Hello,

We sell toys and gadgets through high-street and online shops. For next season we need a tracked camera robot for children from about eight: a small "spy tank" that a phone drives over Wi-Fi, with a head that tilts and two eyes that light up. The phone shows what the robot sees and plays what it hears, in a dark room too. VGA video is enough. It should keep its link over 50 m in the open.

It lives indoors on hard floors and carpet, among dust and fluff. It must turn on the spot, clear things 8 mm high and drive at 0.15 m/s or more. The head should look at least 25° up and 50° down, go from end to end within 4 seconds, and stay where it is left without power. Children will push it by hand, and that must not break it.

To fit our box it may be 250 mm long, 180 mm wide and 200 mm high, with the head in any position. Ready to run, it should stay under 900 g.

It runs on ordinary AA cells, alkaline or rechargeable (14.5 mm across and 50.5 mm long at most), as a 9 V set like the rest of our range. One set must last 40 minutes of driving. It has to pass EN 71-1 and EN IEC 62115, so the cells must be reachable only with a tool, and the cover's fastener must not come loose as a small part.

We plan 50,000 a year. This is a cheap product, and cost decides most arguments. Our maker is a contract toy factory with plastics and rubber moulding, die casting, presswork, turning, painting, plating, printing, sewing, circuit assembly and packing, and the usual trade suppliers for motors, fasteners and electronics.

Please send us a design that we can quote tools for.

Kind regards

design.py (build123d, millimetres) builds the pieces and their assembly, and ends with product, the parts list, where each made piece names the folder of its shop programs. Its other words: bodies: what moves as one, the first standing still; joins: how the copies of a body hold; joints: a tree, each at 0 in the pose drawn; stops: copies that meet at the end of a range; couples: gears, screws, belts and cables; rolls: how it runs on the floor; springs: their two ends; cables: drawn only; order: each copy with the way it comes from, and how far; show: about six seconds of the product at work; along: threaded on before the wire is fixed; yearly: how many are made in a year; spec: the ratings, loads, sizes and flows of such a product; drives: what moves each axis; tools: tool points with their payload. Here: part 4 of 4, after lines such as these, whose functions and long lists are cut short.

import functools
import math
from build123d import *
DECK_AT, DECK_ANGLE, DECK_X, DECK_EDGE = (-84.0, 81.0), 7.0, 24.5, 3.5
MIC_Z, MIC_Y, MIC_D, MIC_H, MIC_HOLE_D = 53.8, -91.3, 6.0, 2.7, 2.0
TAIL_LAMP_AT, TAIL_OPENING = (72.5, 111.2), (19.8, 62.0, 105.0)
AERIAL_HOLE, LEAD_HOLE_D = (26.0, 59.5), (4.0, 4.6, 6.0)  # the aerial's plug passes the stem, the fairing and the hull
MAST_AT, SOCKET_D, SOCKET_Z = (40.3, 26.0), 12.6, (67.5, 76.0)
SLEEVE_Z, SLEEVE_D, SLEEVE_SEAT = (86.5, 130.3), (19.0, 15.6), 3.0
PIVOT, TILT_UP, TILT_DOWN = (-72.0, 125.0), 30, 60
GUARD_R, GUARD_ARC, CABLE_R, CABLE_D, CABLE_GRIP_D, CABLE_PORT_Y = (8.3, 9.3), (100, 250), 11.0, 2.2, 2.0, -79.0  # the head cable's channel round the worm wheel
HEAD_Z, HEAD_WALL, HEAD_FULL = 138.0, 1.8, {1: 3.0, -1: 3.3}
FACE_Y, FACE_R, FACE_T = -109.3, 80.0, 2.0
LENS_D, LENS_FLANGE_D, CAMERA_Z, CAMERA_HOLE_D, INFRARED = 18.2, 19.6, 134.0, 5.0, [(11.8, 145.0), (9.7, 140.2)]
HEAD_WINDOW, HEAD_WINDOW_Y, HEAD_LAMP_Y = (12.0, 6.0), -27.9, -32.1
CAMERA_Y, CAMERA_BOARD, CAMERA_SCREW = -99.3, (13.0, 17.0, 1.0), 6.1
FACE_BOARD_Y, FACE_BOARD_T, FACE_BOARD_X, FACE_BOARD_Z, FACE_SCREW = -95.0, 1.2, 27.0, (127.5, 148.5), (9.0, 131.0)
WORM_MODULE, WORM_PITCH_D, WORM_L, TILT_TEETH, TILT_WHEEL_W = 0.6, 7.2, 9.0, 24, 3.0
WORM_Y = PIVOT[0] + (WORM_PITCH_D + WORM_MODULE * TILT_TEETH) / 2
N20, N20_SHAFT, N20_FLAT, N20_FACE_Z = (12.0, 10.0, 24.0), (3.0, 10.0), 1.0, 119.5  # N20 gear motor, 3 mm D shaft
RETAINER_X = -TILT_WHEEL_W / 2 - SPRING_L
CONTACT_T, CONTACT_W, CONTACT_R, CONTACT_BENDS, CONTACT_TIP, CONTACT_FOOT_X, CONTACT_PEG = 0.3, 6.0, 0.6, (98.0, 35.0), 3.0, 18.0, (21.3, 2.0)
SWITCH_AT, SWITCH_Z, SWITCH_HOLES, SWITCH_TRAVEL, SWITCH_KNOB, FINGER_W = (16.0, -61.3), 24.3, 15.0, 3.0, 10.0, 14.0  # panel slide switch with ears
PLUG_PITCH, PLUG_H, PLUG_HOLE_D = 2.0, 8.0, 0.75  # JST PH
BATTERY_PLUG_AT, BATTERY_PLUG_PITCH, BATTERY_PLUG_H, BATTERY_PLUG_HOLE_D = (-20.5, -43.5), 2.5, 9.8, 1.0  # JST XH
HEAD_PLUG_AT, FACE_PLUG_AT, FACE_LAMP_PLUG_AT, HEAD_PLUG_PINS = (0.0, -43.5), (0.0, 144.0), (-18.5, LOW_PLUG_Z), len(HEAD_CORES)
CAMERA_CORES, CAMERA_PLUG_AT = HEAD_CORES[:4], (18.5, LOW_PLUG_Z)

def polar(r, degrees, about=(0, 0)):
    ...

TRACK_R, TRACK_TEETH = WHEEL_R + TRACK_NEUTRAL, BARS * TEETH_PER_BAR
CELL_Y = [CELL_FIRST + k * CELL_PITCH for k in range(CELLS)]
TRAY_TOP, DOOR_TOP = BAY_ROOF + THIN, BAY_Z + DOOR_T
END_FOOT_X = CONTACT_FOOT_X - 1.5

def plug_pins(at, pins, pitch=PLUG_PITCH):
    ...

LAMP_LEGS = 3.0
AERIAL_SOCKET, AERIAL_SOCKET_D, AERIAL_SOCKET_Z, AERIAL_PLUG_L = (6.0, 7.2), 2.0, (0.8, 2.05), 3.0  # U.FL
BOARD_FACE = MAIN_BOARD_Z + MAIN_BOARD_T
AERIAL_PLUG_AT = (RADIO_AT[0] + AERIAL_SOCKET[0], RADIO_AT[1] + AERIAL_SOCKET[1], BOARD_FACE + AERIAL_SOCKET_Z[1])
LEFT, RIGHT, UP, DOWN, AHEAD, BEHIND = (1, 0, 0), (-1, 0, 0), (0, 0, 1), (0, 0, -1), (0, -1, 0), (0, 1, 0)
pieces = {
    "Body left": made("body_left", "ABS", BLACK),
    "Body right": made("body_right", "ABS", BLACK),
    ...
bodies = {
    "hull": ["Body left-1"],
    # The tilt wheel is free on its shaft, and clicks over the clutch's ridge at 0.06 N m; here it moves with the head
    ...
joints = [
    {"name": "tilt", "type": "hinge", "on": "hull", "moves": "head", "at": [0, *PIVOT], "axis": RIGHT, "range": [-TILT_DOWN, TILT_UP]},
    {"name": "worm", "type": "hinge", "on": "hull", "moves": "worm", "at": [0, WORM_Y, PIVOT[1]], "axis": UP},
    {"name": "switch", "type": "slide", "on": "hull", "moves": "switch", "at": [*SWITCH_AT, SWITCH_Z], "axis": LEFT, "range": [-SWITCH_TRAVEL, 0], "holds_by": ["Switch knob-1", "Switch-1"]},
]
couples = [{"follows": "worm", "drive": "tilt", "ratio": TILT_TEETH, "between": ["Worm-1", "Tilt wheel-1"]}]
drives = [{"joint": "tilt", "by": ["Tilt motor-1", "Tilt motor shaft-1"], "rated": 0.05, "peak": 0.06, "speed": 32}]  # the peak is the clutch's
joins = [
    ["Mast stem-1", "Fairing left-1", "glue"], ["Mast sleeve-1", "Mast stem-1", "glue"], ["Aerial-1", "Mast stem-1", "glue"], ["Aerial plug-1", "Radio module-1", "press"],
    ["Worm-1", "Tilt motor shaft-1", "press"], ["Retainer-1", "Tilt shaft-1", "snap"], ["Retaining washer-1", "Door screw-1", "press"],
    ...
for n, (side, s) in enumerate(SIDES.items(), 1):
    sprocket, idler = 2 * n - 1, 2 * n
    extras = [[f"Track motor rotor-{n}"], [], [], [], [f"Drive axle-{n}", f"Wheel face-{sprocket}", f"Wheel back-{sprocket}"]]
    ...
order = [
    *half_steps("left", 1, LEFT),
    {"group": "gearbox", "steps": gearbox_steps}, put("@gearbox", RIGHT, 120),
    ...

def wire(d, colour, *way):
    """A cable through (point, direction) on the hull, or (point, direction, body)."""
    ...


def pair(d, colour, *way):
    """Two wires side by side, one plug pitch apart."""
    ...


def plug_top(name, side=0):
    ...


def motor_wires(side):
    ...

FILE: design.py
# Electrics
#   9 V, 2.7 A peak: six AA cells, the slide switch, the battery plug and a diode against reversed cells (3 A each), a 2 A resettable fuse; it feeds both converters and the track driver. The switch cuts every drive.
#   5 V, 0.6 A: step-down converter; it feeds the tilt driver, the camera, the lamps in the head and, through an RC filter, the microphone and its amplifier.
#   3.3 V, 0.5 A: step-down converter; it feeds the Wi-Fi module.
#   Track motors, 1.1 A stalled: one bridge each of a DRV8833 (1.5 A), by the two motor pairs. The module measures the cells and pulses the bridges to 7.2 V at most; a 0.18 ohm shunt limits each to 1.1 A.
#     The module reads both shunts and the driver's fault line, and stops a motor after a second's stall; should it fail to, a 0.5 A resettable fuse in that motor's lead opens.
#   Tilt motor, 0.3 A stalled: a second DRV8833, by the pair that runs up the neck. Its clutch slips before it stalls.
#   Camera (USB), two white, four infrared and one red lamp: the seven-core head cable; a MOSFET switches each group of lamps. The camera's own lead plugs into the face board.
#   Microphone: an amplifier stage and an analogue input, by its pair. Tail lamp: an output, by its pair. Aerial: coaxial lead to the module's U.FL socket.
BATTERY_POLES = [((*at, BOARD_FACE + BATTERY_PLUG_H), DOWN) for at in plug_pins(BATTERY_PLUG_AT, 2, BATTERY_PLUG_PITCH)]
TAG_X, TAG_Z, LUG_Z, FACE_PLUG_Y = -END_FOOT_X - 0.8, TRAY_TOP + CONTACT_T + 0.65, SWITCH_Z + 8, FACE_BOARD_Y + FACE_BOARD_T + PLUG_H
cables = [
    wire(1.3, "red", ((TAG_X, CELL_Y[0] - 1.5, TAG_Z), AHEAD), ((-10, -60, 33.8), (1, -0.5, 0)), ((SWITCH_AT[0] - 5, SWITCH_AT[1] - 1, 37.5), LEFT), ((*SWITCH_AT, LUG_Z), DOWN)),
    wire(1.3, "red", ((SWITCH_AT[0] + 3, SWITCH_AT[1], LUG_Z), UP), ((SWITCH_AT[0] + 1, -61.5, 43), (-0.4, 0.2, 1)), ((-2, -53, 51), RIGHT), ((-16, -45, 54.3), (-1, 0.3, 0)), BATTERY_POLES[0]),
    wire(1.3, "black", ((TAG_X, CELL_Y[-1] + 1.5, TAG_Z), BEHIND), ((TAG_X, 34, 39), UP), ((-18, 22, 51), AHEAD), ((-19, -37.5, 54.3), AHEAD), BATTERY_POLES[1]),
    *motor_wires("left"),
    *motor_wires("right"),
    *pair(0.8, "red", ((0, WORM_Y, N20_FACE_Z - N20[2] - 1.5), DOWN), ((4, -57, 78), (0.4, 0.3, -1)), ((17, -45, 58), (0.4, 0.3, -1)), plug_top("tilt motor")),
    *pair(0.8, "white", ((0, MIC_Y + MIC_H, MIC_Z), BEHIND), ((1, -78, MIC_Z), (0.2, 1, 0)), ((11, -48, 55), (0.4, 1, 0)), ((18.5, -35, 53), (0.4, 1, -0.3)), plug_top("microphone")),
    *pair(0.8, "red", ((0, TAIL_LAMP_AT[0] + 0.7 + LAMP_LEGS, TAIL_LAMP_AT[1]), BEHIND), ((0, 80, 107), DOWN), ((6, 60, 78), (0.2, -1, -0.7)), ((19, 21, 55), (0.2, -1, -0.6)), plug_top("tail lamp")),
    wire(1.1, "grey", ((*MAST_AT, SLEEVE_Z[0]), DOWN), ((*MAST_AT, SOCKET_Z[0] - 2.5), DOWN), ((35, *AERIAL_HOLE), RIGHT), ((DECK_X - 4, *AERIAL_HOLE), RIGHT), ((11, 14, 54), (-0.2, -1, -0.4)),
         ((AERIAL_PLUG_AT[0], AERIAL_PLUG_AT[1] + AERIAL_PLUG_L, AERIAL_PLUG_AT[2] + 0.6), AHEAD)),
    wire(CABLE_D, "black", ((*HEAD_PLUG_AT, BOARD_FACE + PLUG_H), UP), ((-1, -62, 80), (0, -0.7, 1)), ((0, -73, 105), (0, -0.25, 1)),
         *(((0, *polar(CABLE_R - 0.2, a, PIVOT)), (0, *polar(1, a - 90))) for a in (220, 200)), ((0, PIVOT[0] - CABLE_R, PIVOT[1]), UP), ((0, CABLE_PORT_Y, 136.8), (0, 0.3, 1)),
         ((13, -73, 148), (0.4, 1, 0), "head"), ((7, -63.5, 148), RIGHT, "head"), ((0, -72, 146.5), (0, -1, -0.2), "head"), ((FACE_PLUG_AT[0], FACE_PLUG_Y, FACE_PLUG_AT[1]), AHEAD, "head")),
    wire(1.6, "grey", ((4.5, CAMERA_Y + CAMERA_BOARD[2] / 2, CAMERA_Z + CAMERA_BOARD[1] / 2), UP, "head"), ((7, FACE_BOARD_Y + FACE_BOARD_T / 2, FACE_BOARD_Z[1] + 1.2), (0.4, 1, 0.1), "head"),
         ((17, -79.5, 139), (0.2, 0.2, -1), "head"), ((CAMERA_PLUG_AT[0], FACE_PLUG_Y, CAMERA_PLUG_AT[1]), AHEAD, "head")),
    *pair(0.8, "red", ((0, HEAD_LAMP_Y - LAMP_LEGS, HEAD_Z), AHEAD, "head"), ((-10, -48, 145), (-0.8, -1, 0.2), "head"), ((-23, -68, 141), (0, -1, -0.4), "head"), ((FACE_LAMP_PLUG_AT[0], FACE_PLUG_Y, FACE_LAMP_PLUG_AT[1]), AHEAD, "head")),
]

product = {
    "name": "Tracked camera robot",
    "yearly": 50000,
    "pieces": pieces,
    "bodies": bodies,
    "joins": joins,
    "joints": joints,
    "stops": [{"joint": "tilt", "at": at, "between": ["Head bottom-1", "Neck left-1"]} for at in (-TILT_DOWN, TILT_UP)],
    "couples": couples,
    "drives": drives,
    "springs": [{"copy": "Clutch spring-1", "from": ["head", [-TILT_WHEEL_W / 2, *PIVOT]], "to": ["head", [RETAINER_X, *PIVOT]]}],
    "rolls": {"along": AHEAD, "wheels": []},
    "tools": [{"on": "Camera-1", "at": [0, FACE_Y, CAMERA_Z], "payload_kg": 0}],
    "cables": cables,
    "order": order,
    "show": [
        {"move": {"left track": 360, "right track": 360, "roll": round(2 * math.pi * TRACK_R)}, "seconds": 1.2},
        {"light": True, "seconds": 0.3},
        {"move": {"tilt": TILT_UP}, "seconds": 1},
        {"move": {"tilt": -TILT_DOWN / 2}, "seconds": 2},
        {"move": {"tilt": 0, "left track": 0, "right track": 0, "roll": 0}, "seconds": 1.5},
    ],
    "spec": {"size": [160, 210, 155], "grams": 730, "volts": 9, "run_hours": 0.67},
}
